We want to sell a patrol robot to grid operators and the contractors who look after their outdoor substations. At the moment somebody walks the yard to read gauges and look for hot joints. The robot should drive taught routes on its own, carry a zoom camera and a thermal imager, and send what they see to the control room by radio. Both have to look at the same spot. They must aim in any direction round the robot, from 25° below level to straight up, reach any preset within 5 s, and never sit lower than 700 mm. Allow for 3 kg of instruments on each side of the head.

Paths are 1 m wide between plinths, and it must turn round there. It needs 1 m/s, ramps of 15°, 60 mm of clearance under the belly and 5 hours on a charge. Keep it under 1.2 m tall whichever way it looks, and under 100 kg. It lives outside: IP54, −20 to +50 °C. It mustn't run into people. Our charging hut exists already: two sprung 6 mm pins, 116 mm apart and 150 mm above the floor, standing 60 mm out from the wall. The robot may arrive 10 mm off to either side. Fuses must be reachable in the yard, and the battery must come out in a workshop without stripping the robot.

We expect to build 200 a year. It's a mid-priced product: cost matters, but a breakdown in a live yard costs the customer more. We have a general machine and sheet-metal shop with welding, printing and assembly. Our regular suppliers do mouldings, forgings, castings, extrusions, rubber, formed plastics, spinning, coatings and circuit boards.

---

## What the yard does to it

I design for 86 kg: an estimated 80 kg, plus 6 kg of instruments.

- **Ramp of 15°:** 86 × 9.81 × sin 15° = 218 N.
- **Turning on the spot, friction 0.8:** the tyres scrub sideways 190 mm from the middle, 86 × 9.81 × 0.8 × 0.19 = 128 N m.
- **Bump:** one wheel takes half the weight three times over, 1,270 N.
- **Tilt:** 3 kg on each side, 70 mm ahead of the axis, 2 × 3 × 9.81 × 0.07 = 4.1 N m.

## Choices that fix the layout

| Question | Taken | Rejected, and why |
|---|---|---|
| Turning round in 1 m | four driven wheels, skid steering | Steered front wheels: at 35° and a 380 mm wheelbase the turning radius is 543 mm, so the robot sweeps over 1.6 m |
| Any bearing in 5 s | endless pan with a slip ring | A cable loop limited to one turn: the long way round takes up to 6 s at 60°/s |
| Both instruments on one spot | one tilt shaft, a housing on each end | A tilt drive for each: 0.1 mm of gear play at 37.5 mm radius is 0.15°, or 53 mm at 20 m, and the two would differ |
| Holding a preset | worm gears | Planetary gears: they run back under 4.1 N m and need brakes |
| Keeping rain out | sealed metal tub under a loose shell | A sealed shell: over 70 °C a 670 mm ASA shell changes length by about 4.5 mm, aluminium by 1.1 mm, which would shear a gasket |

## Wheels that scrub

The track is 476 mm and the wheelbase 380 mm. The scrub moment then asks 128 / 0.238 / 4 = 135 N of each wheel, or 18 N m at 133 mm radius. With the two dimensions swapped it would be 28 N m. Each wheel has a 200 W motor, 0.64 N m, and a 35:1 planetary reducer: 22 N m, about 20 after losses, and 45 peak.

Each spring brake holds 0.6 × 35 / 0.133 = 158 N. The two lower wheels alone hold 316 N against the ramp's 218 N. The front pair can brake at only about 0.4 g. I estimate that the rear wheels lift at 0.55 g, so a stop doesn't tip the robot.

Two 6005 bearings in a flanged housing carry the stub axle, which keeps side loads off the reducer. At the 20 mm hub seat, the bump gives 1,270 N × 20 mm = 25 N m and skidding 22 N m: about 60 MPa. The keyway's notch can triple that to 180 MPa; 42CrMo4 bears about 500 in endless bending.

There is no suspension. The air-filled tyres spring, and a wheel can lift on rough ground.

## A tub between the drives

The tub is 292 mm wide. Each drive reaches 138 mm into it, which leaves 16 mm between opposite encoders, so the motors must be short. The 36 V, 50 Ah lithium iron phosphate battery stands low between the axles. Two trays over it carry the drivers, converters, safety relay and computer.

A filter fan moves 30 m³/h. That is about 9 W/K, so 100 W of heat warms the air by 11 °C before the filters take their share. On a day of 50 °C that is over 61 °C: whether the battery bears it has to be worked out.

## Aiming the head

The tilt axis is 845 mm up on a round column. Pan and tilt each have the same drive: a 0.59 N m stepper, a single-start worm and a 60-tooth bronze wheel. At about 40% efficiency that is 14 N m near standstill. I rate it at 7 N m, against the 4.1 N m of the instruments; the rest is for pods, hoods and wind. The lead angle is just under 4°, so the worm should hold without power. Taper roller bearings 32005 carry both axes. Encoders on the outputs read the true angle.

Power and data pass the slip ring, climb a tube inside the pan shaft, enter the hollow tilt shaft through its side and leave at both ends. Slack loops behind the shaft take up the tilt.

Frost needs a pane that is colder than the air. A clear night sky draws about 100 W/m², or 1.2 W from the 118 cm² of the imager's bezel. A 3 W foil ring on the bezel's back more than makes up for that, and the metal window ring carries the heat to the germanium pane; the lens stands too close behind the pane for a foil with its lead there. The head's 12 V supply gives 24 W. Cameras 10 W, both heaters 8 W and the lamp 5 W take 23 W. The wiper's 2 W would be too much, so the lamp stays off while the wiper or the head moves.

The radio's rod antenna stands 377 mm from the pan axis and must keep out of the view. I take the zoom's widest view as 35° high, so at 25° down its lower edge falls at 42.5°. From the lens, 783 mm up and 132 mm out, it passes the rod at 783 − 245 × tan 42.5° = 559 mm. A 540 mm rod of 9 dBi would end at 904 mm; the 150 mm rod ends at 514 mm. It has 3 dBi, and 6 dB less halves the range in the open.

## Pieces, at 200 robots a year

| Pieces | Material and process | What that asks of the shape |
|---|---|---|
| Tub, trays, bumper | aluminium 5052, laser-cut; tub and bumper folded, tub welded | straight bends, clinched nuts |
| Shell | ASA, vacuum-formed and routed | walls lean 3° or more to release |
| Column | aluminium 3003, spun | round, with a stepped plinth |
| Head housing | A356, sand-cast and milled | parted in the middle, 1.2° draft, stock on mouths and floor |
| Rims, 800 a year | A356, gravity die-cast and turned | 2° draft, 1° on the ring bosses under the spokes |
| Camera housings | 6063 extrusion, sawn | one section, turned end for end; screw ports and sled slots included |
| Axles and head shafts | 42CrMo4, turned and ground | seats for standard bearings |
| Wiper hub, corner blocks | PA12, powder-printed | no tool to pay for |

Motors, reducers, bearings, seals, lidars, cameras, computer, wheel drivers and safety relay are bought; three circuit boards are our own.

## Not running into people

A safety lidar looks out under the bumper. At full speed its stop field reaches 0.8 m; braking from 1.2 m/s at 0.4 g takes 0.18 m on the level after the reaction time, and 0.63 m down 15°, where the front brakes leave (316 − 218) / 86 = 1.14 m/s². The other 0.17 m may not cover reaction and lidar error: the robot must go slower down ramps. A rubber safety edge on the bumper backs it up at a creep; its 20 mm can't take up a stop from full speed. The rear lidar isn't wired to the safety relay.

## Putting it together, and getting back in

The drives go into the welded tub, then bumper and trays. Deck plate, shell, column and head are built as one top, lowered on two guide pins and screwed from below. Wheels follow, and the battery last.

A nose hatch and a lid behind it lead to the main fuse and the power board's three. The battery comes out downward on the belly plate, after eight screws, with the robot on trestles.

## Check against the brief

| Target | Verdict |
|---|---|
| 1 m/s | met: 3,000 / 35 rpm on 266 mm tyres is 1.19 m/s |
| 5 h | met when warm: 1,800 Wh / 250 W = 7.2 h; to be tested at −20 °C, where the cells must still give 69%, or be warmed on the way |
| 15° ramps | met: four wheels push 600 N against 218 N; the nose clears about 28° |
| 60 mm clearance | met on new tyres: 68 mm under the screw heads, less about 3 mm of sag; 3 mm of tread wear leaves 62 mm, to be measured |
| Turn in 1 m | met: 0.84 m over the tyres |
| 1.2 m height | met: 1.05 m at the worst tilt |
| 100 kg | met on the 80 kg estimate; to be weighed |
| Lenses above 700 mm | met: 750 mm at their lower edge, at full down tilt |
| Aim | met: endless pan, −30 to +90°; at 25° down the widest view passes 45 mm over the rod antenna |
| Same spot | met beyond about 17 m, where half the full-zoom picture (16:9, 30×) spans 310 mm; missed closer up at full zoom: the views are parallel, 310 mm apart, and the pan must turn a little between them |
| Preset in 5 s | met: 3 s pan, 4 s tilt, plus short ramps |
| 3 kg a side | met for the instruments: 4.1 of 7 N m; pods, hoods and wind are still to be added up |
| IP54, −20 to +50 °C | to be tested, also in frost: 3 W of heat against 1.2 W lost to the sky at the imager's pane |
| Charging hut | height and spacing met: plates 116 mm apart, 149 mm up; drift not shown: 13.2 mm of clear face to each side, where drift and half a pin take 13, leaves 0.2 mm for tolerances, so the plates' screws must go from 36 to 40 mm apart; the tail overhangs them by 38 of 60 mm |
| People | ahead: open down a ramp, else to be tested; behind and beside: missed, no stop field there |
| Fuses, battery | met, though a fuse costs 22 screws |
| Taught routes, radio | to be tested in a yard |
| Price | not costed: parts and hours must be added up before release |
| Breakdowns | not shown: the lives of gears and slip ring have to be worked out |

Weak spots still open:

- The head's 0.15° of play shows at full zoom in wind. Duplex worms must close it.
- The shell is screwed at four points of its skirt, which must bend as it grows in the heat. It needs slots and shoulder screws that let it slide 3.4 mm.

To do next. None of this is in the model below yet, and all three hold up its release:

1. People behind and beside: run safety edges along the tail and both flanks, and wire the rear lidar's stop outputs to the safety relay. Backing and turning speeds, the stop field at the hut's wall and the wider turning circle have to be worked out.
2. Test in a yard what the short rod antenna costs in radio range.
3. Ask the buyer whether close-ups at full zoom may be taken one after the other.

design.py (build123d, millimetres) builds the pieces and their assembly, and ends with product, the parts list, where each made piece names the folder of its shop programs. Its other words: bodies: what moves as one, the first standing still; joins: how the copies of a body hold; joints: a tree, each at 0 in the pose drawn; couples: gears, screws, belts and cables; rolls: how it runs on the floor; cables: drawn only; order: each copy with the way it comes from, and how far; show: about six seconds of the product at work; along: threaded on before the wire is fixed; yearly: how many are made in a year; spec: the ratings, loads, sizes and flows of such a product; drives: what moves each axis; tools: tool points with their payload; unit: two parts of one bought reducer or screw. Part 1 of 6:

FILE: design.py
"""Substation inspection robot: four-wheel skid steering, and a pan-tilt head with a zoom camera and a thermal imager."""

import math
from functools import cache

from build123d import *


# ---- Axes; x is forward, y to the robot's left
WHEELBASE, TRACK = 380, 476
TILT_Z, CAMERA_Y = 845, 155
PAN, TILT = -5, -6
TILT_LOW, TILT_HIGH = -30, 90
WIPER_PARK, WIPER_SWEEP = 78, 75

# ---- Shell
SHELL_WALL, SHELL_EDGE = 3.2, 20
SKIRT_Z, SHOULDER_Z, DECK_Z = 174, 328, 416
NOSE_X, BONNET_X, TAIL_X, SIDE_Y = 354, 150, -316, 265
NOSE_R, BROW_R = 560, 75
NOSE_LEAN, BROW_LEAN, TAIL_LEAN, SIDE_LEAN, SHOULDER_LEAN, FACET_LEAN = 4, 23, 4, 3, 47, 7
FRONT_FACET_X, FRONT_FACET_TURN, REAR_FACET_X, REAR_FACET_TURN = 190, 57, -222, 135
ARCH_R, ARCH_DEEP = 141, 86
HATCH_W, HATCH_FROM, HATCH_TO, HATCH_T, HATCH_R = 296, 5, 22.4, 1.2, 8  # from, to: degrees up the nose's arc
HATCH_SCREW_PITCH, HATCH_SCREW_IN, HATCH_HOLE = 46, 0.8, 4
OPENING_W, OPENING_H, OPENING_Z, OPENING_R = 240, 114, 256, 15
CORNER_SCREW_X, CORNER_SCREW_Z = 334, 199
CONTROL_Z, CONTROL_PITCH, CONTROL_HOLE, CONTROL_DEEP = 345, 100, 22.5, 28  # IEC 60947-5-1 22 mm controls
BACKING_W, BACKING_H, BACKING_T = 260, 60, 2
SPACER_D, SPACER_L, SPACER_HOLE, ENTRY_ROOM, LEAD_HOLE = 10, 7, 11.5, 46, 8  # the spacers are longer than the shell's sheet is thick, and the shell grows more than the deck
PLINTH_PLAY = 2  # the column stands on the deck plate, through a hole in the shell
STAY_Y, STAY_Z, STAY_L, ISOLATOR_Z, ISOLATOR_WAY = 115, 200, 50, 240, 90
DOME_X, DOME_D, DOME_H, DOME_STUD = 182, 54, 22, 12
ANTENNA_X, ANTENNA_Y, ANTENNA_Z, ANTENNA_STUD = -280, 252, 364, 16
ROD_L, ROD_D, STUB_L, STUB_D = 150, 18, 86, 16  # the rod ends below the cameras' view
BRACKET_W, BRACKET_T, BRACKET_OUT, BRACKET_DOWN, BRACKET_HOLES, LEAD_DOWN = 32, 4, 50, 56, (30, 46), 84

# ---- Dark sensor unit
UNIT_W, UNIT_H, COWL_T, COWL_BEND, COWL_BASE_T = 320, 87, 2, 4, 3
UNIT_FOOT, UNIT_TOP = (-268, -158), (-290, -246)
UNIT_SCREWS, UNIT_CABLE_X = ((-214, 32), (-180, 115)), -200
LIDAR_X, LIDAR_W, LIDAR_H, LIDAR_SCREWS, LIDAR_PLUG_UP = -316, 60, 86, 44, 24
PLUG_THREAD, PLUG_D, PLUG_L, PLUG_GRIP, PLUG_STUB, PLUG_PITCH = 12, 15, 42, 8, 10, 24  # IEC 61076-2-101 M12
PLUG_WINDOW = (50, 24, 8)  # the plugs are screwed on in the open, and go in through it with the lidar
REAR_SONAR_Y, DECK_LAMP_Y, DECK_LAMP_D, UNIT_MIDDLE = 130, 76, 50, 44

# ---- Tub, all
TUB_Y, TUB_T, TUB_BEND = 146, 4, 5
FLOOR_Z, TUB_FRONT, TUB_TOP_FRONT = 80, 280, 146
TUB_CHIN, TUB_BROW_Z, TUB_HEEL_X, TUB_HEEL_Z = 40, 326, -236, 112
DECK_T, DECK_Y, DECK_FROM, DECK_TO = 6, 166, -268, 152
RIM_PLATE_T, DECK_GASKET_T, DECK_GASKET_GAP = 5, 6, 4  # the thick foam takes up what the welded rim is out of flat
GASKET_T, GASKET_GAP, LIMITER_D = 2, 1.4, 12
LID_Z, LID_W, LID_H, LID_T, LID_LAND = 257, 220, 110, 3, 18
PANEL_X, PANEL_H, PANEL_T = 221, 84, 3
FAN_X, FAN_Z, FAN_W, FAN_D, FAN_HOLE, FAN_SCREWS = -58, 296, 96, 40, 76, 82
BULKHEAD_SOCKET, SOCKET_Z = (20, 12, 16, 14), 290  # collar, its height, thread and depth
JOINT_T, JOINT_GAP, SEAL_RING_T = 0.5, 0.4, 1  # jointing sheet, loose and squeezed; DIN 7603 rings
MOUTH_FROM, MOUTH_TO, MOUTH_Y = -226, 134, 132
DECK_SCREW_X, DECK_SCREW_Y = (-235, -120, 4, 128), 157
GUIDE_X, GUIDE_Y, GUIDE_D, GUIDE_L, GUIDE_NOSE, GUIDE_STUD, GUIDE_HOLE, GUIDE_SLOT = (-178, 66), 155, 8, 30, 12, 5, 8.5, 12
GLAND_THREAD, GLAND_FLATS, GLAND_H, GLAND_DEEP = 32, 36, 20, 14  # M32 x 1.5; the cables enter it 17 above the shell's top
GUTTER_W, GUTTER_DEEP, GUTTER_STARTS = 10, 2.5, ((30, 86), (UNIT_CABLE_X, 24))  # they lead the rain from the shell's holes out under it, past the tub's sides
GROMMET_HOLE, GROMMET_PITCH, LEAD_GROMMET, WEB_GROMMET = 32, 10, 10, 14
BATTERY_L, BATTERY_W, BATTERY_H, BATTERY_PLUG = 210, 256, 170, (78, -6)
BATTERY_PLAY, BATTERY_STOP, PAD_SIZE, PAD_AT = 1, (160, 12, 8), (22, 58), (93, 79)
BATTERY_NOSE, BATTERY_SOCKET, BATTERY_RUNNER, BATTERY_RUNNER_Y = (30, 20, 15), (28, 44, 17), (190, 30), 100
POLE_D, POLE_PITCH = 6, 14
BELLY_X, BELLY_H, BELLY_PLAY, BELLY_SCREW_X, BELLY_SCREW_Y = 136, 28, 1, 124, (42, 126)
DRAIN_VALVE, LIMBER = (20, 3.5, 12, 7.5), (24, 8)  # head, its height, thread and depth; the notch in each bulkhead's foot
DUMP_X, DUMP_Z = 170, 280
BULKHEAD_T, BULKHEAD_LIP, TRAY_SCREW_X, TRAY_SCREW_Y = 3, 28, 122, 114
TRAY_T, TRAY_Y, TRAY_FROM, TRAY_TO, UPPER_TRAY_TO, PAD_T, PAD_GAP = 3, 128, -190, 131, 108, 6, 4
POST_X, POST_Y, POST_L = (-178, 96), 116, 70
EAR, EAR_T, STANDOFF_L, STANDOFF_HOLE, CLINCH_HOLE, NUT_RELIEF = 12, 3, 10, 4.2, {4: 5.4, 5: 6.4, 6: 8.7}, 10
BOARD_T, BOARD_HOLE_IN = 1.6, 4
POWER_BOARD, MOTION_BOARD, HEAD_BOARD = (100, 70), (90, 64), (72, 70)
POWER_PLUGS = {"battery": (42, 0), "24 V": (-41, 18), "12 V": (-41, 4), "socket": (-36, -10), "dock": (-36, -21), "key": (6, 28), "sense": (30, 28)}
MOTION_PLUGS = {"24 V": (37, -14), "computer": (-31, 26), "relay": (-16, 26), "head": (0, 26), "lidar": (15, 26), "inertial": (29, 26), "front": (39, 10), "rear": (-39, 10), "drives": (-39, -13), "link": (-26, -26), "sense": (16, -26)}
HEAD_PLUGS = {"24 V": (30, 18), "pan": (-15, 29), "tilt": (-21, -29), "pan encoder": (31, -20), "tilt encoder": (31, -7), "camera": (14, -29), "imager": (-1, -29)}
CHARGE_Z, CHARGE_W, CHARGE_H, CHARGE_D, CHARGE_WAY, CHARGE_SINK, CHARGE_FLOOR = 146, 180, 40, 45, 20, 12, 6
CONTACT_W, CONTACT_H, CONTACT_T, CONTACT_Y, CONTACT_SCREWS, CONTACT_SINK, CHARGE_SCREW_Y = 56, 32, 3, 58, 36, 0.3, 14

# ---- Bumper
BUMPER_T, BUMPER_X, BUMPER_TOP, BUMPER_FOOT, BUMPER_BACK = 3, 348, 187, 122, 245
BUMPER_Y, BUMPER_FACE_Y = 182, 154
BUMPER_SCREW_Y, BUMPER_SCREW_Z, BUMPER_NOTCH = 128, (205, 235), 2  # its back leg is notched so far round the service lid
FRONT_LIDAR_X, LIDAR_SEAT_W, LIDAR_SEAT_T = 313, 52, 10  # it hangs behind the bumper's face and looks out under it
GUARD_T, GUARD_R, GUARD_RING, GUARD_TAPER, GUARD_FROM = 8, 45, 12, 22, 152  # its ring stands 20 clear of the lidar's window, and crushes by 6 in a blow at full speed
GUARD_SCREW_X, GUARD_SCREW_Y = (166, 212), 60
SONAR_Y, SONAR_Z, SONAR_D, SONAR_RISE = 107, 161, 18, 10  # M18 x 1; the safety edge stands 10 before them
EDGE_Z, EDGE_H, EDGE_D, EDGE_LEAD_Y = 135, 22, 20, -70
MARKER_X, MARKER_Y, MARKER_STUD, BLOCK_H, WEB_WAY = 329, 168, 8, 22, (306, 132)

# ---- Wheel and drive, along the axle from the tub's side
TYRE_D, TYRE_W, TYRE_WALL, TREAD_BLOCKS = 266, 94, 7, 30
RIM_D, BEAD_D, BEAD_W, RIM_LIP, RIM_BORE = 160, 140, 70, 6, 128
SPOKES, SPOKE_W, SPOKE_ARC, SPOKE_TURN, SPOKE_BLEND = 4, 11, ((-14, 22), (24, 28), (65, 17)), 12, (59, 24)
RIM_HUB_D, RIM_HUB_T, RIM_DRAFT = 60, 12, 2
RING_T, RING_BORE, RING_SCREW_R, RING_SCREW_TURN, RING_BOSS_D, RING_THREAD_L = 5, 102, 60, 17, 15, 13
VALVE_TURN, VALVE_SLOT, VALVE_DEEP, WHEEL_SCREW_SEAT = 62, 11, 22, 11
HUB_FROM, HUB_SEAT, HUB_TO, HUB_NECK, HUB_FLANGE_T, HUB_PILOT, HUB_CIRCLE = 72, 96, 101, 34, 12, 30, 44
HOUSING_L, HOUSING_D, HOUSING_FLANGE, HOUSING_FLANGE_T, HOUSING_SPIGOT, HOUSING_CIRCLE = 70, 58, 114, 10, 82, 100
AXLE_BEARING, AXLE_BEARING_AT = (25, 47, 12), (5, 49)  # 6005
SEAL_D, SEAL_W = 40, 7  # DIN 3760 25 x 40 x 7
FLANGE_RING, RING_GROOVE, RING_GROOVE_DEEP = 85, (84.2, 89.8), 1.5  # O-ring 85 x 2
CIRCLIP_SLOT, CIRCLIP_DEEP = 1.85, 1.25  # DIN 472 47 x 1.75
AXLE_COLLAR, AXLE_STUB, AXLE_STUB_END, AXLE_SEAT, AXLE_THREAD, AXLE_END = 30, 14, -28, 20, 12, 126
STUB_KEY_AT, HUB_KEY_AT, AXLE_RELIEF, AXLE_RELIEF_D, HUB_WASHER_T = -13.5, 84.5, (97, 100.5), 9.4, 8
REDUCER_D, REDUCER_L, REDUCER_PILOT, REDUCER_CIRCLE, REDUCER_RATIO = 80, 54, 50, 70, 35
MOTOR_D, MOTOR_L, ROTOR_D, BRAKE_L, ENCODER_L = 76, 46, 46, 22, 12
STUB_KEY, HUB_KEY, HEAD_KEY = (5, 25, 3), (6, 22, 3.5), (5, 12, 3)  # DIN 6885 A: width, length, depth in the shaft

# ---- Column
COLUMN_TOP, COLUMN_TOP_D, COLUMN_FOOT_D, COLUMN_T, COLUMN_BEND = 702, 176, 196, 3, 4
PLINTH_D, PLINTH_H = 252, 49
FOOT_RING_T, FOOT_RING_BORE, FOOT_CIRCLE, FOOT_SCREWS = 8, 196, 220, 6
FOOT_PROUD, FOOT_SLIT = 1, 8  # the ring stands proud of the column's rim, and is slit to spring into it

# ---- Pan joint, all
PEDESTAL_D, PEDESTAL_T, PEDESTAL_SPIGOT, PEDESTAL_CIRCLE = 140, 10, 96, 115
PEDESTAL_CUP, PEDESTAL_WELL, PEDESTAL_FLOOR, PEDESTAL_FOOT = 70, 697, 671, 655
RAIN_SEAL_D, PEDESTAL_DRAIN = 100, 4  # DIN 3760 80 x 100 x 7
SHAFT_NUT_H, CONE_SPACER_D = 9, 29  # GUK M20 x 1
SHAFT_D, SHAFT_BORE, SHAFT_COLLAR, SHAFT_THREAD, SHAFT_THREAD_L, SHAFT_RELIEF, SHAFT_RELIEF_D = 25, 14, 30, 20, 12, 2, 18.4
TAPER_D, TAPER_T, CUP_T, CUP_SEAT = 47, 15, 11.5, 46.94  # 32005; its seat in aluminium is still tight at 70 C
SLEEVE_D, SLEEVE_FLANGE, SLEEVE_FLANGE_T, SLEEVE_CIRCLE, SLEEVE_FOOT, LOWER_CONE_Z = 56, 80, 12, 68, 675, 683
SLIP_RING_POST, SLIP_RING_CIRCLE, CABLE_TUBE_D, CABLE_TUBE_BORE, CABLE_TUBE_HOLE = 20, 56, 12, 10, 16
TUBE_SEAL_D, TUBE_SEAL_W, TUBE_SEAL_SEAT = 16, 3, 3.5  # lip seal G 12 x 16 x 3
BRIDGE_POST, BRIDGE_T, BRIDGE_X, BRIDGE_Y, BRIDGE_POSTS, HEAD_BOARD_AT = 55, 3, (-88, 50), (-22, 53), ((44, -17), (44, 17), (-70, 0)), (-51, 16)
RING_D, RING_L, READER_H, READER_R, READER_SCREWS = 41, 11, 26, 40, 16
READER_GAP = 0.8  # it reads from 0.3 to 1.3; the close holes of reader, bridge and posts leave it 0.4 of play

# ---- Worm drive of pan and tilt, all
MODULE, TEETH, WORM_PITCH_D, WORM_L, PRESSURE_ANGLE, BACKLASH = 1.25, 60, 18, 26, 20, 0.1
WHEEL_D, WHEEL_W, WHEEL_HUB, WHEEL_HUB_L, WHEEL_BOSS = 78, 12, 34, 16, 1
WORM_BEARING, WORM_SPAN, WORM_NECK, WORM_SCREW_AT, WORM_BORE_L = (8, 22, 7), 44, 12, -18, 20  # 608
WORM_CLIP_D, WORM_CLIP_SLOT, WORM_CLIP_T, WORM_SHIM = 23, 1.1, 1, 0.3  # DIN 472 22 x 1; the shim takes up the end play
BLOCK_W, BLOCK_FOOT, BLOCK_TOP, BLOCK_BASE, BLOCK_FRONT, BLOCK_SCREWS = 25, 22, 14, 9, 33, 28
STEPPER_AT, STEPPER_PLATE, STEPPER_W, STEPPER_L, STEPPER_HOLES, STEPPER_SHAFT = -35, 4, 42, 48, 31, 5  # NEMA 17

# ---- Head
HEAD_Y, HEAD_FOOT, HEAD_FLOOR, HEAD_FRONT, HEAD_BACK = 68, 716, 726, 62, -100
BARREL_R, BACK_LEAN, HEAD_WALL, HEAD_DRAFT, HEAD_STOCK = 74, 40, 6, 1.2, 2.5
COVER_T, COVER_EDGE, COVER_BOSS, COVER_BOSS_L, COVER_DOWEL_IN, COVER_DOWEL_HOLE = 8, 2, 56, 12, 5, 4.1
BOSS_R, BOSS_IN, FLOOR_CUT_R, SPOT_FACE = 5.5, 6.5, 8.5, 12
RELIEF_X, RELIEF_H, RELIEF_DEEP = (-90, -23), 48, 2.5  # in the left cover, beside the pan stepper
TILT_HUB_D, TILT_HUB_GAP, TILT_HUB_PILOT, TILT_HUB_CIRCLE, TILT_HUB_SINK, TILT_HUB_HEADS = 64, 1, 36, 50, 14, 9.5
STOP_R, STOP_PIN, STOP_PIN_IN, STOP_SLOT, STOP_DEEP, STOP_OVER = 26, 5, 9, 6, 3, 2
SHIM_T, TILT_CABLE_HOLE, TILT_CABLE_AT = 1, 13, 8
TILT_CABLE_TURN, SHAFT_PLUG_L, SHAFT_PLUG_T, SHAFT_PLUG_WAY, SHAFT_PLUG_PITCH = 240, 8, 2, 3, 5
VENT, VENT_AT = (14, 6, 8, 8), (-74, -42)  # head, its height, thread and depth; under the head, out of the rain

# ---- Camera housings, about their own axis
TUBE_R, TUBE_WALL, TUBE_FROM, TUBE_TO = 58, 2.5, -155, 147
TUBE_SIDE, TUBE_BOTTOM, TUBE_BOTTOM_W = -34, -64, 56
TUBE_PAD, TUBE_PAD_TOP, TUBE_RIB = 7, 24, 6
CAP_SCREWS, CAP_SCREW_TOP, PORT_R = ((51, 6), (23, -56)), 51.5, 5.5
CAP_GASKET, CAP_GAP, CAP_STOP_D = 2, 1.6, 7  # a stop at each screw sets the squeeze
DESICCANT = (56, 40, 10)
BEZEL_T, CAP_T = 10, 6
WINDOW_Z, WINDOW_D, WINDOW_T, APERTURE = 2, 86, 4, 76
GERMANIUM_D, GERMANIUM_T, GERMANIUM_CLEAR, GERMANIUM_SEAT, RETAINER_CIRCLE = 56, 3, 46, 4.2, 72
SLED_Z, SLED_T, SLED_W, SENSOR_SCREW_X, JACK_X = -44, 3, 80, (40, 100), (-145, 139)
IMAGER, ZOOM = (90, 62, 54, 34), (125, 54, 50, 16)  # length and side of the body, diameter and length of the lens
HOOD_R, HOOD_T, HOOD_FROM, HOOD_TO, HOOD_CHEEK, HOOD_OUTER, HOOD_INNER = 68, 1.5, -170, 190, 156, 10, 31
HOOD_SCREW_X = (-110, 90)
BUFFER_FROM, BUFFER_L, BUFFER_TURN = -135, 240, 52
POD_D, POD_BORE, POD_FROM, POD_L, POD_FLAT, POD_SEAT, POD_BACK = 58, 50, 2, 130, 1, 24, 8
POD_SEAM_AT, POD_SEAM_W, POD_SEAM_DEEP = 96, 1.1, 0.5
SADDLE_T, SADDLE_W, SADDLE_L, POD_SCREW_X, POD_CABLE_X, POD_CABLE_D, POD_BUSH_L = 8, 18, 84, (22, 82), 52, 8, 17
WIPER_AT, WIPER_L, WIPER_BUSH, WIPER_SHAFT, WIPER_HUB, WIPER_HUB_H = (-43, -27), 74, 8, 4, 12, 14
WIPER_SHAFT_OUT = 8.5
WIPER_INSERT, WIPER_SINK = (4, 3), 0.5  # heat-set insert M3 x 3: hole and length
BLADE_L, BLADE_PIN, BLADE_PIN_Z, HOLDER_W, HOLDER_TOP = 58, 3, 8.5, 8, 6  # heights above the glass
ARM_T, ARM_W, ARM_TIP_W, ARM_KNEE, ARM_BEND, ARM_CURL, ARM_FREE = 0.4, 8, 4.6, 9, 2, 290, 5  # the leaf is bent 5 degrees further than it sits, and presses the blade's middle with 1.3 N
BLADE_PRESS, HEATER, BEZEL_HEATER = 0.3, (63, 75, 0.5), (50, 68, 0.5)  # how far the blade's lip is bent; the heaters' bore, outside and thickness

# ---- Worked out
CLEAR = {3: 3.4, 4: 4.5, 5: 5.5, 6: 6.6, 8: 9}
CLOSE = {3: 3.2, 4: 4.3}
PITCH = {3: 0.5, 4: 0.7, 5: 0.8, 6: 1, 8: 1.25, 12: 1.75}
PLAY = 0.03  # off a shaft or spigot that slides in
AXLE_JOURNAL, WORM_JOURNAL, SHAFT_SEAT = AXLE_BEARING[0] + 0.01, WORM_BEARING[0] + 0.005, SHAFT_D - PLAY / 2  # ground: k6, k6, and g6 for the cones, which must slide
LOW, HIGH = (Align.CENTER, Align.CENTER, Align.MIN), (Align.CENTER, Align.CENTER, Align.MAX)
SIDES = (1, -1)


def sin(degrees):
    return math.sin(math.radians(degrees))


def cos(degrees):
    return math.cos(math.radians(degrees))


def tan(degrees):
    return math.tan(math.radians(degrees))


AXLE_Z = TYRE_D / 2
TYRE_AT = TRACK / 2 - TUB_Y
DECK_UNDER = DECK_Z - SHELL_WALL - DECK_T
TUB_TOP = DECK_UNDER - DECK_GASKET_GAP - RIM_PLATE_T
FOOT_Z = DECK_UNDER + DECK_T
FLOOR_TOP, BATTERY_Z, BELLY_Z = FLOOR_Z + TUB_T, FLOOR_Z, FLOOR_Z - DECK_GASKET_GAP - TUB_T
TRAY_Z = BATTERY_Z + BATTERY_H + PAD_GAP
UPPER_TRAY_Z = TRAY_Z + TRAY_T + POST_L
WHEEL_L = WHEEL_HUB_L + WHEEL_W + WHEEL_BOSS
WORM_CENTRES = (MODULE * TEETH + WORM_PITCH_D) / 2
WORM_LEAD = math.pi * MODULE
PAN_RING_Z = HEAD_FLOOR + WHEEL_L
PAN_NUT_Z = PAN_RING_Z + RING_L
BRIDGE_Z = HEAD_FLOOR + BRIDGE_POST
SLIP_RING_Z = PEDESTAL_FOOT - SLIP_RING_POST
CONE_Y = HEAD_Y - TAPER_T
HEAD_MOUTH = HEAD_Y - JOINT_GAP
TILT_HUB_T = CAMERA_Y - TUBE_R - JOINT_GAP - HEAD_Y - COVER_T - TILT_HUB_GAP
TILT_HUB_L = TILT_HUB_T + JOINT_GAP + TUBE_PAD
TILT_SHAFT_END = CAMERA_Y - TUBE_R + TUBE_PAD
POD_Z = TUBE_BOTTOM - SADDLE_T - POD_D / 2 + POD_FLAT
TUBE_SPINE = TUBE_R - CAP_SCREW_TOP + PORT_R


# ---- Sketches and features that many pieces use


def outline(corners, plane=Plane.XY):
    """A polygon; a corner's third number is its radius."""
    area = sum(a[0] * b[1] - a[1] * b[0] for a, b in zip(corners, [*corners[1:], corners[0]]))
    with BuildSketch(plane) as sketch:
        Polygon(*[c[:2] for c in (corners if area > 0 else corners[::-1])], align=None)
        for x, y, radius in (c for c in corners if len(c) > 2):
            fillet(sketch.vertices().sort_by_distance((x, y, 0))[0], radius)
    return sketch.sketch


def half_section(corners):
    """What a turned piece is revolved from: (radius, z); a corner's third number is its chamfer."""
    points = []
    for before, corner, after in zip([corners[-1], *corners], corners, [*corners[1:], corners[0]]):
        here = Vector(*corner[:2])
        points += [here + (Vector(*other[:2]) - here).normalized() * corner[2] for other in (before, after)] if len(corner) > 2 else [here]
    return outline([(p.X, p.Y) for p in points], Plane.XZ)


def bent_section(line, thickness, radius):
    """The edge of a bent sheet in the XZ plane: the metal lies left of the line."""
    points = [Vector(*p) for p in line]
    ways = [(b - a).normalized() for a, b in zip(points, points[1:])]
    near, far = [], []
    for point, before, after in zip(points, [ways[0], *ways], [*ways, ways[-1]]):
        other = point + Vector(-before.Y - after.Y, before.X + after.X) * (thickness / (1 + before.dot(after)))
        turn = before.cross(after).Z
        near.append((point.X, point.Y, radius + thickness * (turn > 0))[: 3 if abs(turn) > 1e-6 else 2])
        far.append((other.X, other.Y, radius + thickness * (turn < 0))[: 3 if abs(turn) > 1e-6 else 2])
    return outline(near + far[::-1], Plane.XZ)


def plate(x0, x1, y0, y1, radius):
    return outline([(x0, y0, radius), (x1, y0, radius), (x1, y1, radius), (x0, y1, radius)])


def holes(places, diameter, depth):
    """Holes that go down the z of each place."""
    with Locations(*places):
        Cylinder(diameter / 2, depth, align=HIGH, mode=Mode.SUBTRACT)


def tapped(places, size, depth):
    """Blind threads, drilled three pitches deeper."""
    holes(places, size, depth)
    holes(places, size - PITCH[size], depth + 3 * PITCH[size])


def countersunk(places, size, depth):
    """Seats for ISO 10642 screws."""
    holes(places, CLEAR[size], depth)
    with Locations(*places):
        Cone(size / 2, 1.12 * size, 0.62 * size, align=HIGH, mode=Mode.SUBTRACT)


def key_seat(place, key):
    """A closed keyway, whose floor lies at the place."""
    with BuildSketch(place) as slot:
        SlotOverall(key[1], key[0])
    extrude(slot.sketch, key[0], mode=Mode.SUBTRACT)


def keyway_reach(bore, key):
    return bore / 2 + key[0] - key[2] + 0.3


def keyway(bore, key, z0, z1):
    """A hub's keyway, toward +x."""
    with Locations((0, 0, z0)):
        Box(keyway_reach(bore, key), key[0], z1 - z0, align=(Align.MIN, Align.CENTER, Align.MIN), mode=Mode.SUBTRACT)


def key_place(shaft, key, z, turn=0):
    return Rot(0, 0, turn) * Pos(shaft / 2 - key[2], 0, z) * Rot(0, 90, 0)


def circle_of(diameter, count, z=0, turn=0):
    return [Rot(0, 0, turn + 360 * k / count) * Pos(diameter / 2, 0, z) for k in range(count)]


def facing(at, turn, rise):
    """A place whose z points so many degrees round from +x, and so many above level; its x is level."""
    return Plane(at, x_dir=(-sin(turn), cos(turn), 0), z_dir=(cos(rise) * cos(turn), cos(rise) * sin(turn), sin(rise))).location


def down(places, by):
    return [place * Pos(0, 0, -by) for place in places]


def flipped(places):
    return [place * FLIP for place in places]


def each(frames, places):
    return [frame * place for frame in frames for place in places]


FLIP = Rot(180, 0, 0)

# ---- Places on the shell
NOSE_CENTRE = Vector(NOSE_X - NOSE_R * cos(NOSE_LEAN), SKIRT_Z - NOSE_R * sin(NOSE_LEAN))
BROW_CENTRE = NOSE_CENTRE + Vector(cos(BROW_LEAN), sin(BROW_LEAN)) * (NOSE_R - BROW_R)
BONNET_R = ((BROW_CENTRE.X - BONNET_X) ** 2 + (DECK_Z - BROW_CENTRE.Y) ** 2 - BROW_R**2) / (2 * (DECK_Z - BROW_CENTRE.Y - BROW_R))
BONNET_LEAN = math.degrees(math.acos((BROW_CENTRE.X - BONNET_X) / (BONNET_R - BROW_R)))
DOME_TIP = math.degrees(math.asin((DOME_X - BONNET_X) / BONNET_R))
DOME = facing((DOME_X, 0, DECK_Z - BONNET_R * (1 - cos(DOME_TIP))), 0, 90 - DOME_TIP)


def on_nose(y, angle):
    return facing((NOSE_CENTRE.X + NOSE_R * cos(angle), y, NOSE_CENTRE.Y + NOSE_R * sin(angle)), 0, angle)


def on_tail(y, z):
    return facing((TAIL_X + (z - SKIRT_Z) * tan(TAIL_LEAN), y, z), 180, TAIL_LEAN)


def on_facet(corner_x, turn, side, x, z):
    y = SIDE_Y - ((x - corner_x) * cos(turn) + (z - SHOULDER_Z) * tan(FACET_LEAN)) / sin(turn)
    return facing((x, side * y, z), side * turn, FACET_LEAN)


HATCH_ROWS, HATCH_COLUMNS = (HATCH_FROM + HATCH_SCREW_IN, HATCH_TO - HATCH_SCREW_IN), [k * HATCH_SCREW_PITCH for k in range(-3, 4)]
HATCH_PATTERN = [(y, angle) for angle in HATCH_ROWS for y in HATCH_COLUMNS] + [(side * HATCH_COLUMNS[-1], sum(HATCH_ROWS) / 2) for side in SIDES]
HATCH_SCREWS = [on_nose(y, angle) for y, angle in HATCH_PATTERN]
OPENING = facing((NOSE_X, 0, OPENING_Z), 0, -TAIL_LEAN)
ARCHES = [facing((x * WHEELBASE / 2, side * SIDE_Y, AXLE_Z), side * 90, -SIDE_LEAN) for side in SIDES for x in SIDES]
CORNER_SCREWS = [on_facet(FRONT_FACET_X, FRONT_FACET_TURN, side, CORNER_SCREW_X, CORNER_SCREW_Z) for side in SIDES]
STAY_SCREWS = [on_tail(side * STAY_Y, STAY_Z) for side in SIDES]
KEY_SWITCH, CHARGE_SOCKET, STOP_BUTTON = (on_tail(k * CONTROL_PITCH, CONTROL_Z) for k in (1, 0, -1))
ANTENNA_OUT = (ANTENNA_X - REAR_FACET_X) * cos(REAR_FACET_TURN) + (ANTENNA_Y - SIDE_Y) * sin(REAR_FACET_TURN) + (ANTENNA_Z - SHOULDER_Z) * tan(FACET_LEAN)
BRACKETS = [Pos(ANTENNA_X, side * ANTENNA_Y, ANTENNA_Z) * Rot(0, 0, side * REAR_FACET_TURN) * Pos(-ANTENNA_OUT, 0, 0) for side in SIDES]
BRACKET_LINE = [(BRACKET_OUT, 0), (0, 0), (BRACKET_DOWN * sin(FACET_LEAN), -BRACKET_DOWN * cos(FACET_LEAN))]
BRACKET_FOOT = facing((0, 0, 0), 0, FACET_LEAN)
BRACKET_SCREWS = [BRACKET_FOOT * Pos(0, -drop, BRACKET_T) for drop in BRACKET_HOLES]
ANTENNAS = each(BRACKETS, [Pos(ANTENNA_OUT, 0, 0)])
LEAD_HOLES = each(BRACKETS, [BRACKET_FOOT * Pos(0, -LEAD_DOWN, 0)])
FOOT_HOLES = circle_of(FOOT_CIRCLE, FOOT_SCREWS)
UNIT_HOLES = [Pos(x, side * y) for x, y in UNIT_SCREWS for side in SIDES]
UNIT_LEAN = math.degrees(math.atan((UNIT_TOP[0] - UNIT_FOOT[0]) / UNIT_H))


def unit_edge(end, z):
    """Where the unit's back (0) or front (1) lies at that height."""
    return UNIT_FOOT[end] + (UNIT_TOP[end] - UNIT_FOOT[end]) * z / UNIT_H


def on_unit(y, z):
    return facing((unit_edge(0, z), y, z), 180, UNIT_LEAN)


COWL_LINE = [(unit_edge(end, z), z) for end, z in ((1, COWL_T), (1, UNIT_H), (0, UNIT_H), (0, 0.5))]
COWL_BASE_LINE = [(side * (UNIT_W / 2 - 1), z) for side, z in ((-1, UNIT_H), (-1, 0), (1, 0), (1, UNIT_H))]
COWL_BASE = Rot(0, 0, -90)  # its y lies along the robot
COWL_BASE_HOLES = flipped(each([COWL_BASE.inverse()], UNIT_HOLES))
REAR_SONARS, DECK_LAMPS = ([on_unit(side * y, UNIT_MIDDLE) for side in SIDES] for y in (REAR_SONAR_Y, DECK_LAMP_Y))
LIDAR_HOLES = [Pos(LIDAR_X - 6, side * LIDAR_SCREWS / 2, 0) * FLIP for side in SIDES]
DECK, UNIT = Pos(0, 0, DECK_Z), Pos(0, 0, FOOT_Z + SPACER_L)


# ---- Places on the tub
def tub_back(z):
    return TAIL_X + (SHELL_WALL + STAY_L) / cos(TAIL_LEAN) + (z - SKIRT_Z) * tan(TAIL_LEAN)


def on_tub_back(y, z):
    return facing((tub_back(z), y, z), 180, TAIL_LEAN)


def on_tub_slope(y, z):
    return facing((TUB_FRONT - (z - TUB_BROW_Z) * tan(SLOPE_LEAN), y, z), 0, SLOPE_LEAN)


SLOPE_LEAN = math.degrees(math.atan((TUB_FRONT - TUB_TOP_FRONT) / (TUB_TOP - TUB_BROW_Z)))
TUB_LINE = [(tub_back(TUB_TOP), TUB_TOP), (tub_back(TUB_HEEL_Z), TUB_HEEL_Z), (TUB_HEEL_X, FLOOR_Z), (TUB_FRONT - TUB_CHIN, FLOOR_Z), (TUB_FRONT, FLOOR_Z + TUB_CHIN), (TUB_FRONT, TUB_BROW_Z), (TUB_TOP_FRONT, TUB_TOP)]
SIDE_BORES = [Pos(x * WHEELBASE / 2, AXLE_Z, TUB_T) for x in SIDES]
SIDE_NUTS = each(SIDE_BORES, circle_of(HOUSING_CIRCLE, 4, 0, 45))
BULKHEAD_X = BATTERY_L / 2 + BATTERY_PLAY
BULKHEAD_LINE = [(BULKHEAD_X + BULKHEAD_LIP, TRAY_Z), (BULKHEAD_X, TRAY_Z), (BULKHEAD_X, FLOOR_TOP)]
BULKHEAD_HOLES = [Pos(TRAY_SCREW_X, side * TRAY_SCREW_Y, TRAY_Z) for side in SIDES]
BUMPER_WEB = BUMPER_TOP - BUMPER_T
BUMPER_LINE = [(TUB_FRONT, BUMPER_BACK), (TUB_FRONT, BUMPER_WEB), (BUMPER_X - BUMPER_T, BUMPER_WEB), (BUMPER_X - BUMPER_T, BUMPER_FOOT)]
STAYS = down(STAY_SCREWS, SHELL_WALL + STAY_L)
GROMMETS = [on_tub_slope(side * 112, 348) for side in SIDES]
SIGNAL_SOCKETS = [on_tub_back(70, SOCKET_Z), on_tub_back(-70, SOCKET_Z), on_tub_slope(0, 342)]  # key switch, stop button, satellite antenna
POWER_SOCKET, ANTENNA_SOCKETS = on_tub_back(-32, SOCKET_Z), [on_tub_back(side * 112, SOCKET_Z) for side in SIDES]
TUB_SOCKETS = [*SIGNAL_SOCKETS, POWER_SOCKET, *ANTENNA_SOCKETS]
LID, PANEL = (facing((x, 0, LID_Z), 0, 0) for x in (TUB_FRONT, PANEL_X))
ISOLATOR, CHARGE_BLOCK = on_tub_back(0, ISOLATOR_Z), on_tub_back(0, CHARGE_Z)
ISOLATOR_HOLE = ISOLATOR * Pos(0, 0, STAY_L + SHELL_WALL)
FANS = [facing((FAN_X, side * TUB_Y, FAN_Z), side * 90, 0) for side in SIDES]  # inlet, outlet
FAN_HOLES = [Pos(x * FAN_SCREWS / 2, y * FAN_SCREWS / 2) for x in SIDES for y in SIDES]
SIDE_FAN = Pos(FAN_X, FAN_Z, TUB_T)
CHARGE_SCREWS = [Pos(side * CHARGE_SCREW_Y, 0, 0) for side in SIDES]
CONTACTS = [Pos(side * CONTACT_Y, 0, CHARGE_D) for side in SIDES]
CHARGE_LEADS = down(each([CHARGE_BLOCK], CONTACTS), CHARGE_D)
CONTACT_HOLES = [Pos(side * CONTACT_SCREWS / 2, 0, CONTACT_T) for side in SIDES]
BUMPER_SCREWS = [facing((TUB_FRONT + BUMPER_T, side * BUMPER_SCREW_Y, z), 0, 0) for side in SIDES for z in BUMPER_SCREW_Z]
LID_HOLES = [Pos(k * (LID_W - LID_LAND) / 2, side * (LID_H - LID_LAND) / 2) for k in (-1, 0, 1) for side in SIDES]
BAY_Y = BATTERY_W / 2 + BATTERY_PLAY
BELLY = Pos(0, 0, BELLY_Z) * Rot(0, 0, -90)  # its y lies along the robot
BELLY_LINE = [(side * (TUB_Y + BELLY_PLAY + TUB_T), z) for side, z in ((-1, BELLY_H), (-1, 0), (1, 0), (1, BELLY_H))]
BELLY_HOLES = [Pos(end * BELLY_SCREW_X, side * y) for end in SIDES for side in SIDES for y in BELLY_SCREW_Y]
GUARD_HOLES = [Pos(x, side * GUARD_SCREW_Y) for x in GUARD_SCREW_X for side in SIDES]
UNDERSIDE = Pos(0, 0, FLOOR_Z)
TUB_NUT_HOLES = STAYS + each([CHARGE_BLOCK], CHARGE_SCREWS) + down(BUMPER_SCREWS, BUMPER_T) + each([LID], LID_HOLES) + each([UNDERSIDE], flipped(BELLY_HOLES + GUARD_HOLES))
SONARS = [facing((BUMPER_X, side * SONAR_Y, SONAR_Z), 0, 0) for side in SIDES]
MARKERS = [Pos(MARKER_X, side * MARKER_Y, BUMPER_WEB) * FLIP for side in SIDES]
WEB_WAYS = [Pos(WEB_WAY[0], side * WEB_WAY[1], BUMPER_TOP) for side in SIDES]
EDGE_LEAD = facing((BUMPER_X, EDGE_LEAD_Y, EDGE_Z), 0, 0)
LIDAR_SEAT = Pos(FRONT_LIDAR_X, 0, BUMPER_WEB) * Rot(0, 180, 0)
SEAT_HOLES = each([Pos(-LIDAR_X, 0, 0)], LIDAR_HOLES)
FRONT_LIDAR_SCREWS = down(each([LIDAR_SEAT], SEAT_HOLES), -BUMPER_T)
GROMMET_WAYS = [Pos(x * GROMMET_PITCH / 2, y * GROMMET_PITCH / 2) for x in SIDES for y in SIDES]
DECK_WAYS = [Pos(), Pos(UNIT_CABLE_X, 0)]  # under the column, and under the sensor unit
DECK_HOLES = [Pos(x, side * DECK_SCREW_Y) for x in DECK_SCREW_X for side in SIDES]
GUIDES = [Pos(x, GUIDE_Y) for x in GUIDE_X]
GUTTERS = [Pos(x, side * y) * Rot(0, 0, side * 90) for x, y in GUTTER_STARTS for side in SIDES]  # x runs outward
TRAY_HOLES = [Pos(x * TRAY_SCREW_X, y * TRAY_SCREW_Y) for x in SIDES for y in SIDES]
POSTS = [Pos(x, side * POST_Y) for x in POST_X for side in SIDES]
LOWER_TRAY, UPPER_TRAY = Pos(0, 0, TRAY_Z + TRAY_T), Pos(0, 0, UPPER_TRAY_Z + TRAY_T)

# Bought electrics: length, width, height; their places on the trays
DRIVER, CONVERTER_24, CONVERTER_12, CONTACTOR, SAFETY_RELAY, FUSE_HOLDER = (120, 80, 34), (90, 56, 30), (90, 44, 26), (44, 44, 40), (126, 30, 48), (46, 20, 22)
COMPUTER, RADIO, SWITCH, IMU, PRECHARGE = (160, 115, 50), (110, 70, 26), (64, 50, 24), (40, 40, 18), (50, 22, 18)
CHOPPER, DUMP = (70, 44, 26), (88, 40, 24)
SOCKET, SOCKET_PITCH = (14, 7, 6), 20
DRIVERS_AT = [Pos(53, 64), Pos(-102, 64)]
CONVERTER_24_AT, CONVERTER_12_AT, PRECHARGE_AT, CONTACTOR_AT = Pos(-128, -18), Pos(-128, -78), Pos(-8, -70), Pos(72, -72) * Rot(0, 0, 90)
CHOPPER_AT, BATTERY_SOCKET_AT = Pos(-14, -18), Pos(*BATTERY_PLUG) * Rot(0, 0, 90)
DUMPS = [facing((DUMP_X, side * (TUB_Y - TUB_T), DUMP_Z), -side * 90, 0) * Rot(0, 0, 90) for side in SIDES]  # upright on the tub's sides, which take their heat
FUSE_HOLDER_AT, POWER_BOARD_AT = Pos(-66, 0) * Rot(0, 0, 90), Pos(24, 0) * Rot(0, 0, 180)  # on the fuse panel
COMPUTER_AT, RADIO_AT, SWITCH_AT, MOTION_BOARD_AT = Pos(-92, 46), Pos(-116, -52), Pos(54, 66), Pos(56, -60)
SAFETY_RELAY_AT = Pos(-85, -109) * Rot(0, 0, 180)
IMU_AT = Pos(62, 0, DECK_UNDER) * Rot(0, 0, 90) * FLIP


def ears(place, size):
    return [place * Pos(side * (size[0] + EAR) / 2, 0, EAR_T) for side in SIDES]


def sockets(size):
    """The floors of a unit's sockets, in a row along one edge of its top."""
    count = max(2, size[0] // (SOCKET_PITCH + 1))
    return [Pos(SOCKET_PITCH * (k - (count - 1) / 2), SOCKET[1] - size[1] / 2, size[2] - SOCKET[2]) for k in range(count)]


def board_holes(size):
    return [Pos(x * (size[0] / 2 - BOARD_HOLE_IN), y * (size[1] / 2 - BOARD_HOLE_IN)) for x in SIDES for y in SIDES]


LOWER_EARS = [e for place, size in [*((p, DRIVER) for p in DRIVERS_AT), (CONVERTER_24_AT, CONVERTER_24), (CONVERTER_12_AT, CONVERTER_12), (PRECHARGE_AT, PRECHARGE), (CONTACTOR_AT, CONTACTOR),
                                    (CHOPPER_AT, CHOPPER), (BATTERY_SOCKET_AT, BATTERY_SOCKET)] for e in ears(place, size)]
BULKHEAD_RELIEFS = [Pos(0, 0, TRAY_Z - EAR_T) * ear for ear in LOWER_EARS if ear.position.X > BULKHEAD_X]  # for the tray's nuts
IMU_HOLES = [Pos(e.position.X, e.position.Y) for e in ears(IMU_AT, IMU)]
UPPER_EARS = [*ears(COMPUTER_AT, COMPUTER), *ears(RADIO_AT, RADIO), *ears(SWITCH_AT, SWITCH), *ears(SAFETY_RELAY_AT, SAFETY_RELAY)]
PANEL_EARS = ears(FUSE_HOLDER_AT, FUSE_HOLDER)
DUMP_EARS = [ear for place in DUMPS for ear in ears(place, DUMP)]
SIDE_DUMP_HOLES = down(ears(Pos(DUMP_X, DUMP_Z, TUB_T) * Rot(0, 0, 90), DUMP), EAR_T)

# ---- Places in a wheel drive; z runs outward along the axle
WHEELS = {f"{end} {hand}": (x, side) for end, x in (("front", 1), ("rear", -1)) for hand, side in (("left", 1), ("right", -1))}
DRIVES = [Plane((x * WHEELBASE / 2, side * TUB_Y, AXLE_Z), x_dir=(0, 0, 1), z_dir=(0, side, 0)).location for x, side in WHEELS.values()]
AXLES = each(DRIVES, [Rot(0, 0, SPOKE_TURN)])
FLANGE_SCREWS = circle_of(HOUSING_CIRCLE, 4, HOUSING_FLANGE_T, 45)
REDUCER_SCREWS = circle_of(REDUCER_CIRCLE, 4, HOUSING_FLANGE_T)
WHEEL_SCREWS = circle_of(HUB_CIRCLE, 4, HUB_SEAT + RIM_HUB_T - 2, 45)
RIM_IN, RIM_OUT, SPOKE_FOOT = TYRE_AT - BEAD_W / 2, TYRE_AT + BEAD_W / 2 + RIM_LIP, HUB_SEAT + 2
RING_HOLES = circle_of(2 * RING_SCREW_R, SPOKES, 0, RING_SCREW_TURN)
CIRCLIP_AT = AXLE_BEARING_AT[0] - 0.2

# ---- Places in the head
HEAD = Rot(0, 0, PAN)
HEAD_AXIS = HEAD * Pos(0, 0, TILT_Z)
CRADLE = HEAD_AXIS * Rot(0, -TILT, 0)
TILT_SHAFT = CRADLE * Plane((0, 0, 0), x_dir=(0, 0, 1), z_dir=(0, 1, 0)).location
TILT_ENDS = [TILT_SHAFT, TILT_SHAFT * FLIP]  # z runs outward: left, right
TILT_HUBS = each(TILT_ENDS, [Pos(0, 0, HEAD_Y + COVER_T + TILT_HUB_GAP)])
TILT_HUB_SCREWS = flipped(circle_of(TILT_HUB_CIRCLE, 4, TILT_HUB_SINK, 45))
TILT_SET_SCREWS = [Rot(0, 0, turn) * Pos(TILT_HUB_D / 2, 0, TILT_HUB_T / 2) * Rot(0, 90, 0) for turn in (90, 180)]
COVERS = [HEAD_AXIS * Plane((0, side * HEAD_Y, 0), x_dir=(-side, 0, 0), z_dir=(0, side, 0)).location for side in SIDES]
COVER_SCREWS = [*(((BARREL_R - BOSS_IN) * cos(a), (BARREL_R - BOSS_IN) * sin(a)) for a in (10, 115)), (HEAD_BACK + BOSS_IN, -18), (HEAD_FRONT - BOSS_IN, -72),
                *((x, (HEAD_FOOT + HEAD_FLOOR) / 2 - TILT_Z) for x in (HEAD_FRONT - 12, HEAD_BACK + 12))]
COVER_DOWELS = [((BARREL_R - BOSS_IN) * cos(62), (BARREL_R - BOSS_IN) * sin(62)), (-50, (HEAD_FOOT + HEAD_FLOOR) / 2 - TILT_Z)]
HEAD_RIBS = COVER_SCREWS[:4] + COVER_DOWELS[:1]  # the bosses on the wall, which run from mouth to mouth
WORM_BLOCKS = [HEAD * Pos(0, WORM_CENTRES, HEAD_FLOOR + BLOCK_FOOT), HEAD_AXIS * Pos(0, BLOCK_FOOT - HEAD_Y, -WORM_CENTRES) * Rot(-90, 0, 0)]  # pan, tilt
WORM_AXIS = Rot(0, 90, 0)
STEPPERS = each(WORM_BLOCKS, [WORM_AXIS])
WORMS = [STEPPERS[0] * Rot(0, 0, 270 - PAN * TEETH), STEPPERS[1] * Rot(0, 0, 270 - TILT * TEETH)]  # turned into mesh
BLOCK_HOLES = [Pos(side * BLOCK_SCREWS / 2, 0, -BLOCK_FOOT) * FLIP for side in SIDES]
STEPPER_SCREWS = [Pos(x * STEPPER_HOLES / 2, y * STEPPER_HOLES / 2, STEPPER_AT + STEPPER_PLATE) for x in SIDES for y in SIDES]
PAN_SHAFT = Rot(0, 0, 90)  # its keys lie toward +y
SLEEVE_SCREWS = flipped(circle_of(SLEEVE_CIRCLE, 4, HEAD_FOOT - SLEEVE_FLANGE_T, 45))
PEDESTAL_HOLES = circle_of(PEDESTAL_CIRCLE, 4, 0, 45)
SLIP_RING_HOLES = circle_of(SLIP_RING_CIRCLE, 3, 0, 60)
PEDESTAL_DRAINS = each(circle_of(PEDESTAL_CUP, 3, PEDESTAL_FLOOR + 0.5), [Rot(0, 90, 0)])
DRAIN_DEEP = (PEDESTAL_CUP - SLEEVE_D) / 2 + 3
READERS = [HEAD * Pos(0, 0, BRIDGE_Z) * FLIP, COVERS[0] * Rot(0, 0, 150) * FLIP]
READER_HOLES = [Pos(READER_R, side * READER_SCREWS / 2, 0) * FLIP for side in SIDES]
BRIDGE = HEAD * Pos(0, 0, BRIDGE_Z + BRIDGE_T)
FLOOR_BLOCK_HOLES, FLOOR_POST_HOLES = [Pos(side * BLOCK_SCREWS / 2, WORM_CENTRES) for side in SIDES], [Pos(*p) for p in BRIDGE_POSTS]

# ---- Places in a camera housing
HOUSINGS = [CRADLE * Pos(0, side * CAMERA_Y, 0) for side in SIDES]  # thermal imager, zoom camera
FRONT_END = facing((TUBE_TO + CAP_GAP, 0, 0), 0, 0)
REAR_END = facing((TUBE_FROM - CAP_GAP, 0, 0), 180, 0)
CAP_HOLES = [Pos(side * y, z) for y, z in CAP_SCREWS for side in SIDES] + [Pos(0, CAP_SCREW_TOP)]
WINDOW = Pos(0, WINDOW_Z, BEZEL_T - WINDOW_T)
RETAINER_HOLES = circle_of(RETAINER_CIRCLE, 3, 0, 90)
WIPER = HOUSINGS[1] * FRONT_END * Pos(*WIPER_AT) * Rot(0, 0, WIPER_PARK)
WIPER_SCREW = Pos(0, WIPER_HUB / 2, BEZEL_T + 5) * Rot(-90, 0, 0)
ARM_SEAT, BLADE_PIVOT = Pos(0, 0, BEZEL_T + WIPER_HUB_H), Vector(WIPER_L - BLADE_L / 2, BEZEL_T + BLADE_PIN_Z)
CURL_R = BLADE_PIN / 2 + 0.1
POD = facing((POD_FROM, 0, POD_Z), 0, 0)
POD_HOLES = [Pos(x, 0, 0) for x in POD_SCREW_X]
JACKS = [Pos(x, 0, TUBE_BOTTOM) * FLIP for x in JACK_X]  # set screws that press the sled up in its slots
POD_SEAT_Z = POD_Z + POD_BORE / 2 + 0.3
SENSOR_HOLES = [Pos(x, 0, SLED_Z) * FLIP for x in SENSOR_SCREW_X]

# ======== Body


@cache
def shell_body(wall=0, bottom=SKIRT_Z):
    """The shell as a solid, so much inside its outer skin."""
    start = math.degrees(math.asin((bottom - NOSE_CENTRE.Y) / (NOSE_R - wall)))
    faces = [on_tail(0, SKIRT_Z), facing((0, -SIDE_Y, SHOULDER_Z), -90, SIDE_LEAN), facing((0, -SIDE_Y, SHOULDER_Z), -90, SHOULDER_LEAN),
             facing((FRONT_FACET_X, -SIDE_Y, SHOULDER_Z), -FRONT_FACET_TURN, FACET_LEAN), facing((REAR_FACET_X, -SIDE_Y, SHOULDER_Z), -REAR_FACET_TURN, FACET_LEAN)]
    with BuildPart() as body:
        with BuildSketch(Plane.XZ):
            with BuildLine():
                nose = CenterArc(NOSE_CENTRE, NOSE_R - wall, start, BROW_LEAN - start)
                CenterArc(BROW_CENTRE, BROW_R - wall, BROW_LEAN, BONNET_LEAN - BROW_LEAN)
                bonnet = CenterArc((BONNET_X, DECK_Z - BONNET_R), BONNET_R - wall, BONNET_LEAN, 90 - BONNET_LEAN)
                Polyline(bonnet @ 1, (2 * TAIL_X, DECK_Z - wall), (2 * TAIL_X, bottom), nose @ 0)
            make_face()
        extrude(amount=TRACK, dir=(0, -1, 0))
        for face in faces:
            split(bisect_by=Plane(face).offset(-wall), keep=Keep.BOTTOM)
        mirror(about=Plane.XZ)
        fillet([e for e in body.edges() if e.center().Z > bottom + 1 and (abs(e.center().Y) > 1 or e.center().X < 0)], SHELL_EDGE - wall)
    return body.part


def shell_holes():
    """Place on the outer skin and diameter of each drilled hole."""
    sets = [(HATCH_SCREWS, 4), (CORNER_SCREWS + STAY_SCREWS + down(each(BRACKETS, BRACKET_SCREWS), BRACKET_T), CLEAR[5]), (LEAD_HOLES, LEAD_HOLE),
            ([KEY_SWITCH, STOP_BUTTON, CHARGE_SOCKET], CONTROL_HOLE), ([DOME], DOME_STUD + 0.5), (each([DECK], UNIT_HOLES), SPACER_HOLE), (each([DECK], DECK_WAYS[1:]), ENTRY_ROOM)]
    return [(place, diameter) for places, diameter in sets for place in places]


def make_shell():
    with BuildPart() as shell:
        add(shell_body())
        add(shell_body(SHELL_WALL, SKIRT_Z - 10), mode=Mode.SUBTRACT)
        holes(down(ARCHES, -20), 2 * ARCH_R, ARCH_DEEP + 20)
        with BuildSketch(OPENING):
            RectangleRounded(OPENING_W, OPENING_H, OPENING_R)
        extrude(amount=50, both=True, mode=Mode.SUBTRACT)
        for place, diameter in [*shell_holes(), (ISOLATOR_HOLE, ISOLATOR_WAY), (DECK, PLINTH_D + 2 * PLINTH_PLAY)]:
            holes(down([place], -1), diameter, SHELL_WALL + 3)
    return shell.part


def make_hatch():
    low, high = (on_nose(0, a).position.Z for a in (HATCH_FROM, HATCH_TO))
    skin = Face.extrude(Edge.make_circle(NOSE_R, Plane((NOSE_CENTRE.X, HATCH_W, NOSE_CENTRE.Y), x_dir=(1, 0, 0), z_dir=(0, -1, 0)), 0, BROW_LEAN), (0, -2 * HATCH_W, 0))
    with BuildPart() as shape:
        with BuildSketch(Plane.YZ):
            with Locations((0, (low + high) / 2)):
                RectangleRounded(HATCH_W, high - low, HATCH_R)
        extrude(amount=2 * NOSE_X)
    with BuildPart() as hatch:
        thicken((skin & shape.part).face(), HATCH_T, normal_override=(1, 0, 0))
        holes(down(HATCH_SCREWS, -3), HATCH_HOLE, 5)
    return hatch.part


def make_control_plate():
    """Spreads a blow on the stop button over the shell's tail."""
    with BuildPart() as backing:
        extrude(plate(-BACKING_W / 2, BACKING_W / 2, -BACKING_H / 2, BACKING_H / 2, 8), -BACKING_T)
        holes([Pos(k * CONTROL_PITCH, 0) for k in (-1, 0, 1)], CONTROL_HOLE, BACKING_T)
    return backing.part


def make_antenna_bracket():
    with BuildPart() as bracket:
        extrude(bent_section(BRACKET_LINE, BRACKET_T, BRACKET_T), BRACKET_W / 2, both=True)
        fillet(bracket.edges().filter_by(Axis.Z).group_by(Axis.X)[-1], 10)
        holes([Pos(ANTENNA_OUT, 0, 0)], ANTENNA_STUD + 0.5, BRACKET_T)
        holes(BRACKET_SCREWS, CLEAR[5], BRACKET_T)
    return bracket.part


def make_sensor_cowl():
    with BuildPart() as cowl:
        extrude(bent_section(COWL_LINE, COWL_T, COWL_BEND), UNIT_W / 2, both=True)
        with Locations(on_unit(0, 0)):  # for the lidar's shelf
            Box(LIDAR_W + 10, 2 * COWL_BASE_T + 3, 3 * COWL_T, mode=Mode.SUBTRACT)
        with BuildSketch(on_unit(0, LIDAR_PLUG_UP)):
            RectangleRounded(*PLUG_WINDOW)
        extrude(amount=-COWL_T, mode=Mode.SUBTRACT)
        holes(REAR_SONARS, SONAR_D + 0.5, COWL_T)
        holes(DECK_LAMPS, CONTROL_HOLE, COWL_T)
    return cowl.part


def make_cowl_base():
    """The unit's floor, with both end walls and the lidar's shelf."""
    insets = COWL_T / cos(UNIT_LEAN), -COWL_T * math.hypot(1, (UNIT_TOP[1] - UNIT_FOOT[1]) / UNIT_H)
    inside = lambda end, z: unit_edge(end, z) + insets[end]
    bend, top, shelf = 2 * COWL_BASE_T + 1, UNIT_H - COWL_T, LIDAR_W / 2 + 4
    wall = [(inside(0, 0), 0), (inside(1, bend), 0), (inside(1, bend), bend), (inside(1, top), top, COWL_BEND), (inside(0, top), top, COWL_BEND), (inside(0, 3 * bend), 3 * bend), (inside(0, 0), bend)]
    with BuildPart() as base:
        extrude(bent_section(COWL_BASE_LINE, COWL_BASE_T, COWL_BASE_T), -UNIT_TOP[0], dir=(0, -1, 0))
        extrude(outline(wall, Plane.YZ), UNIT_W, both=True, mode=Mode.INTERSECT)
        extrude(plate(-shelf, shelf, LIDAR_X - shelf, UNIT_CABLE_X, 8), COWL_BASE_T)
        for side in SIDES:  # the way to the nuts
            extrude(plate(side * 48, side * 144, -256, -196, 6), COWL_BASE_T, mode=Mode.SUBTRACT)
        holes(flipped([Pos(0, UNIT_CABLE_X)]), ENTRY_ROOM, COWL_BASE_T)
        holes(each([COWL_BASE.inverse()], LIDAR_HOLES), CLEAR[4], COWL_BASE_T)
        holes(COWL_BASE_HOLES, CLINCH_HOLE[5], COWL_BASE_T)
    return base.part


# ======== Tub


def make_tub_floor():
    with BuildPart() as floor:
        extrude(bent_section(TUB_LINE, TUB_T, TUB_BEND), TUB_Y - TUB_T, both=True)
        holes(GROMMETS, GROMMET_HOLE, TUB_T)
        holes([ISOLATOR], CONTROL_HOLE, TUB_T)
        holes(TUB_SOCKETS, BULKHEAD_SOCKET[2] + 0.5, TUB_T)
        holes(CHARGE_LEADS, LEAD_GROMMET, TUB_T)
        holes(TUB_NUT_HOLES, CLINCH_HOLE[5], TUB_T)
        extrude(LID * lid_outline(LID_LAND), -TUB_T, mode=Mode.SUBTRACT)
        extrude(UNDERSIDE * bay_outline(0), TUB_T, mode=Mode.SUBTRACT)
    return floor.part


def bay_outline(grow):
    return plate(-BULKHEAD_X - grow, BULKHEAD_X + grow, -BAY_Y - grow, BAY_Y + grow, 8 + grow)


def make_belly_plate():
    """Carries the battery, which is lowered out of the tub on it; the flanges stiffen the sides that have no screws."""
    with BuildPart() as belly:
        extrude(bent_section(BELLY_LINE, TUB_T, TUB_BEND), BELLY_X, both=True)
        fillet(belly.edges().filter_by(Axis.X).group_by(Axis.Z)[-1], 6)
        holes(flipped(each([Rot(0, 0, 90)], BELLY_HOLES)), 6, TUB_T)
        holes([FLIP], DRAIN_VALVE[2] + 0.5, TUB_T)
    return belly.part


def make_belly_gasket():
    with BuildPart() as gasket:
        extrude(plate(-BELLY_X, BELLY_X, TUB_T - TUB_Y, TUB_Y - TUB_T, 6), DECK_GASKET_T)
        extrude(bay_outline(1), DECK_GASKET_T, mode=Mode.SUBTRACT)
        holes(flipped(BELLY_HOLES), LIMITER_D + 0.5, DECK_GASKET_T)
    return gasket.part


def lid_outline(inset):
    return plate(inset - LID_W / 2, LID_W / 2 - inset, inset - LID_H / 2, LID_H / 2 - inset, 10)


def make_service_lid():
    """Behind the hatch: the way to all four fuses."""
    with BuildPart() as lid:
        extrude(lid_outline(0), LID_T)
        holes(flipped(LID_HOLES), CLEAR[5], LID_T)
    return lid.part


def make_lid_gasket():
    with BuildPart() as gasket:
        extrude(lid_outline(0), GASKET_T)
        extrude(lid_outline(LID_LAND), GASKET_T, mode=Mode.SUBTRACT)
        holes(flipped(LID_HOLES), LIMITER_D + 0.5, GASKET_T)
    return gasket.part


def make_fuse_panel():
    """Stands right behind the service lid, with the main fuse and the power board."""
    with BuildPart() as panel:
        Box(2 * (TUB_Y - TUB_T), PANEL_H, PANEL_T, align=HIGH)
        holes(down(PANEL_EARS, EAR_T), CLINCH_HOLE[4], PANEL_T)
        holes(each([POWER_BOARD_AT], board_holes(POWER_BOARD)), STANDOFF_HOLE, PANEL_T)
    return panel.part
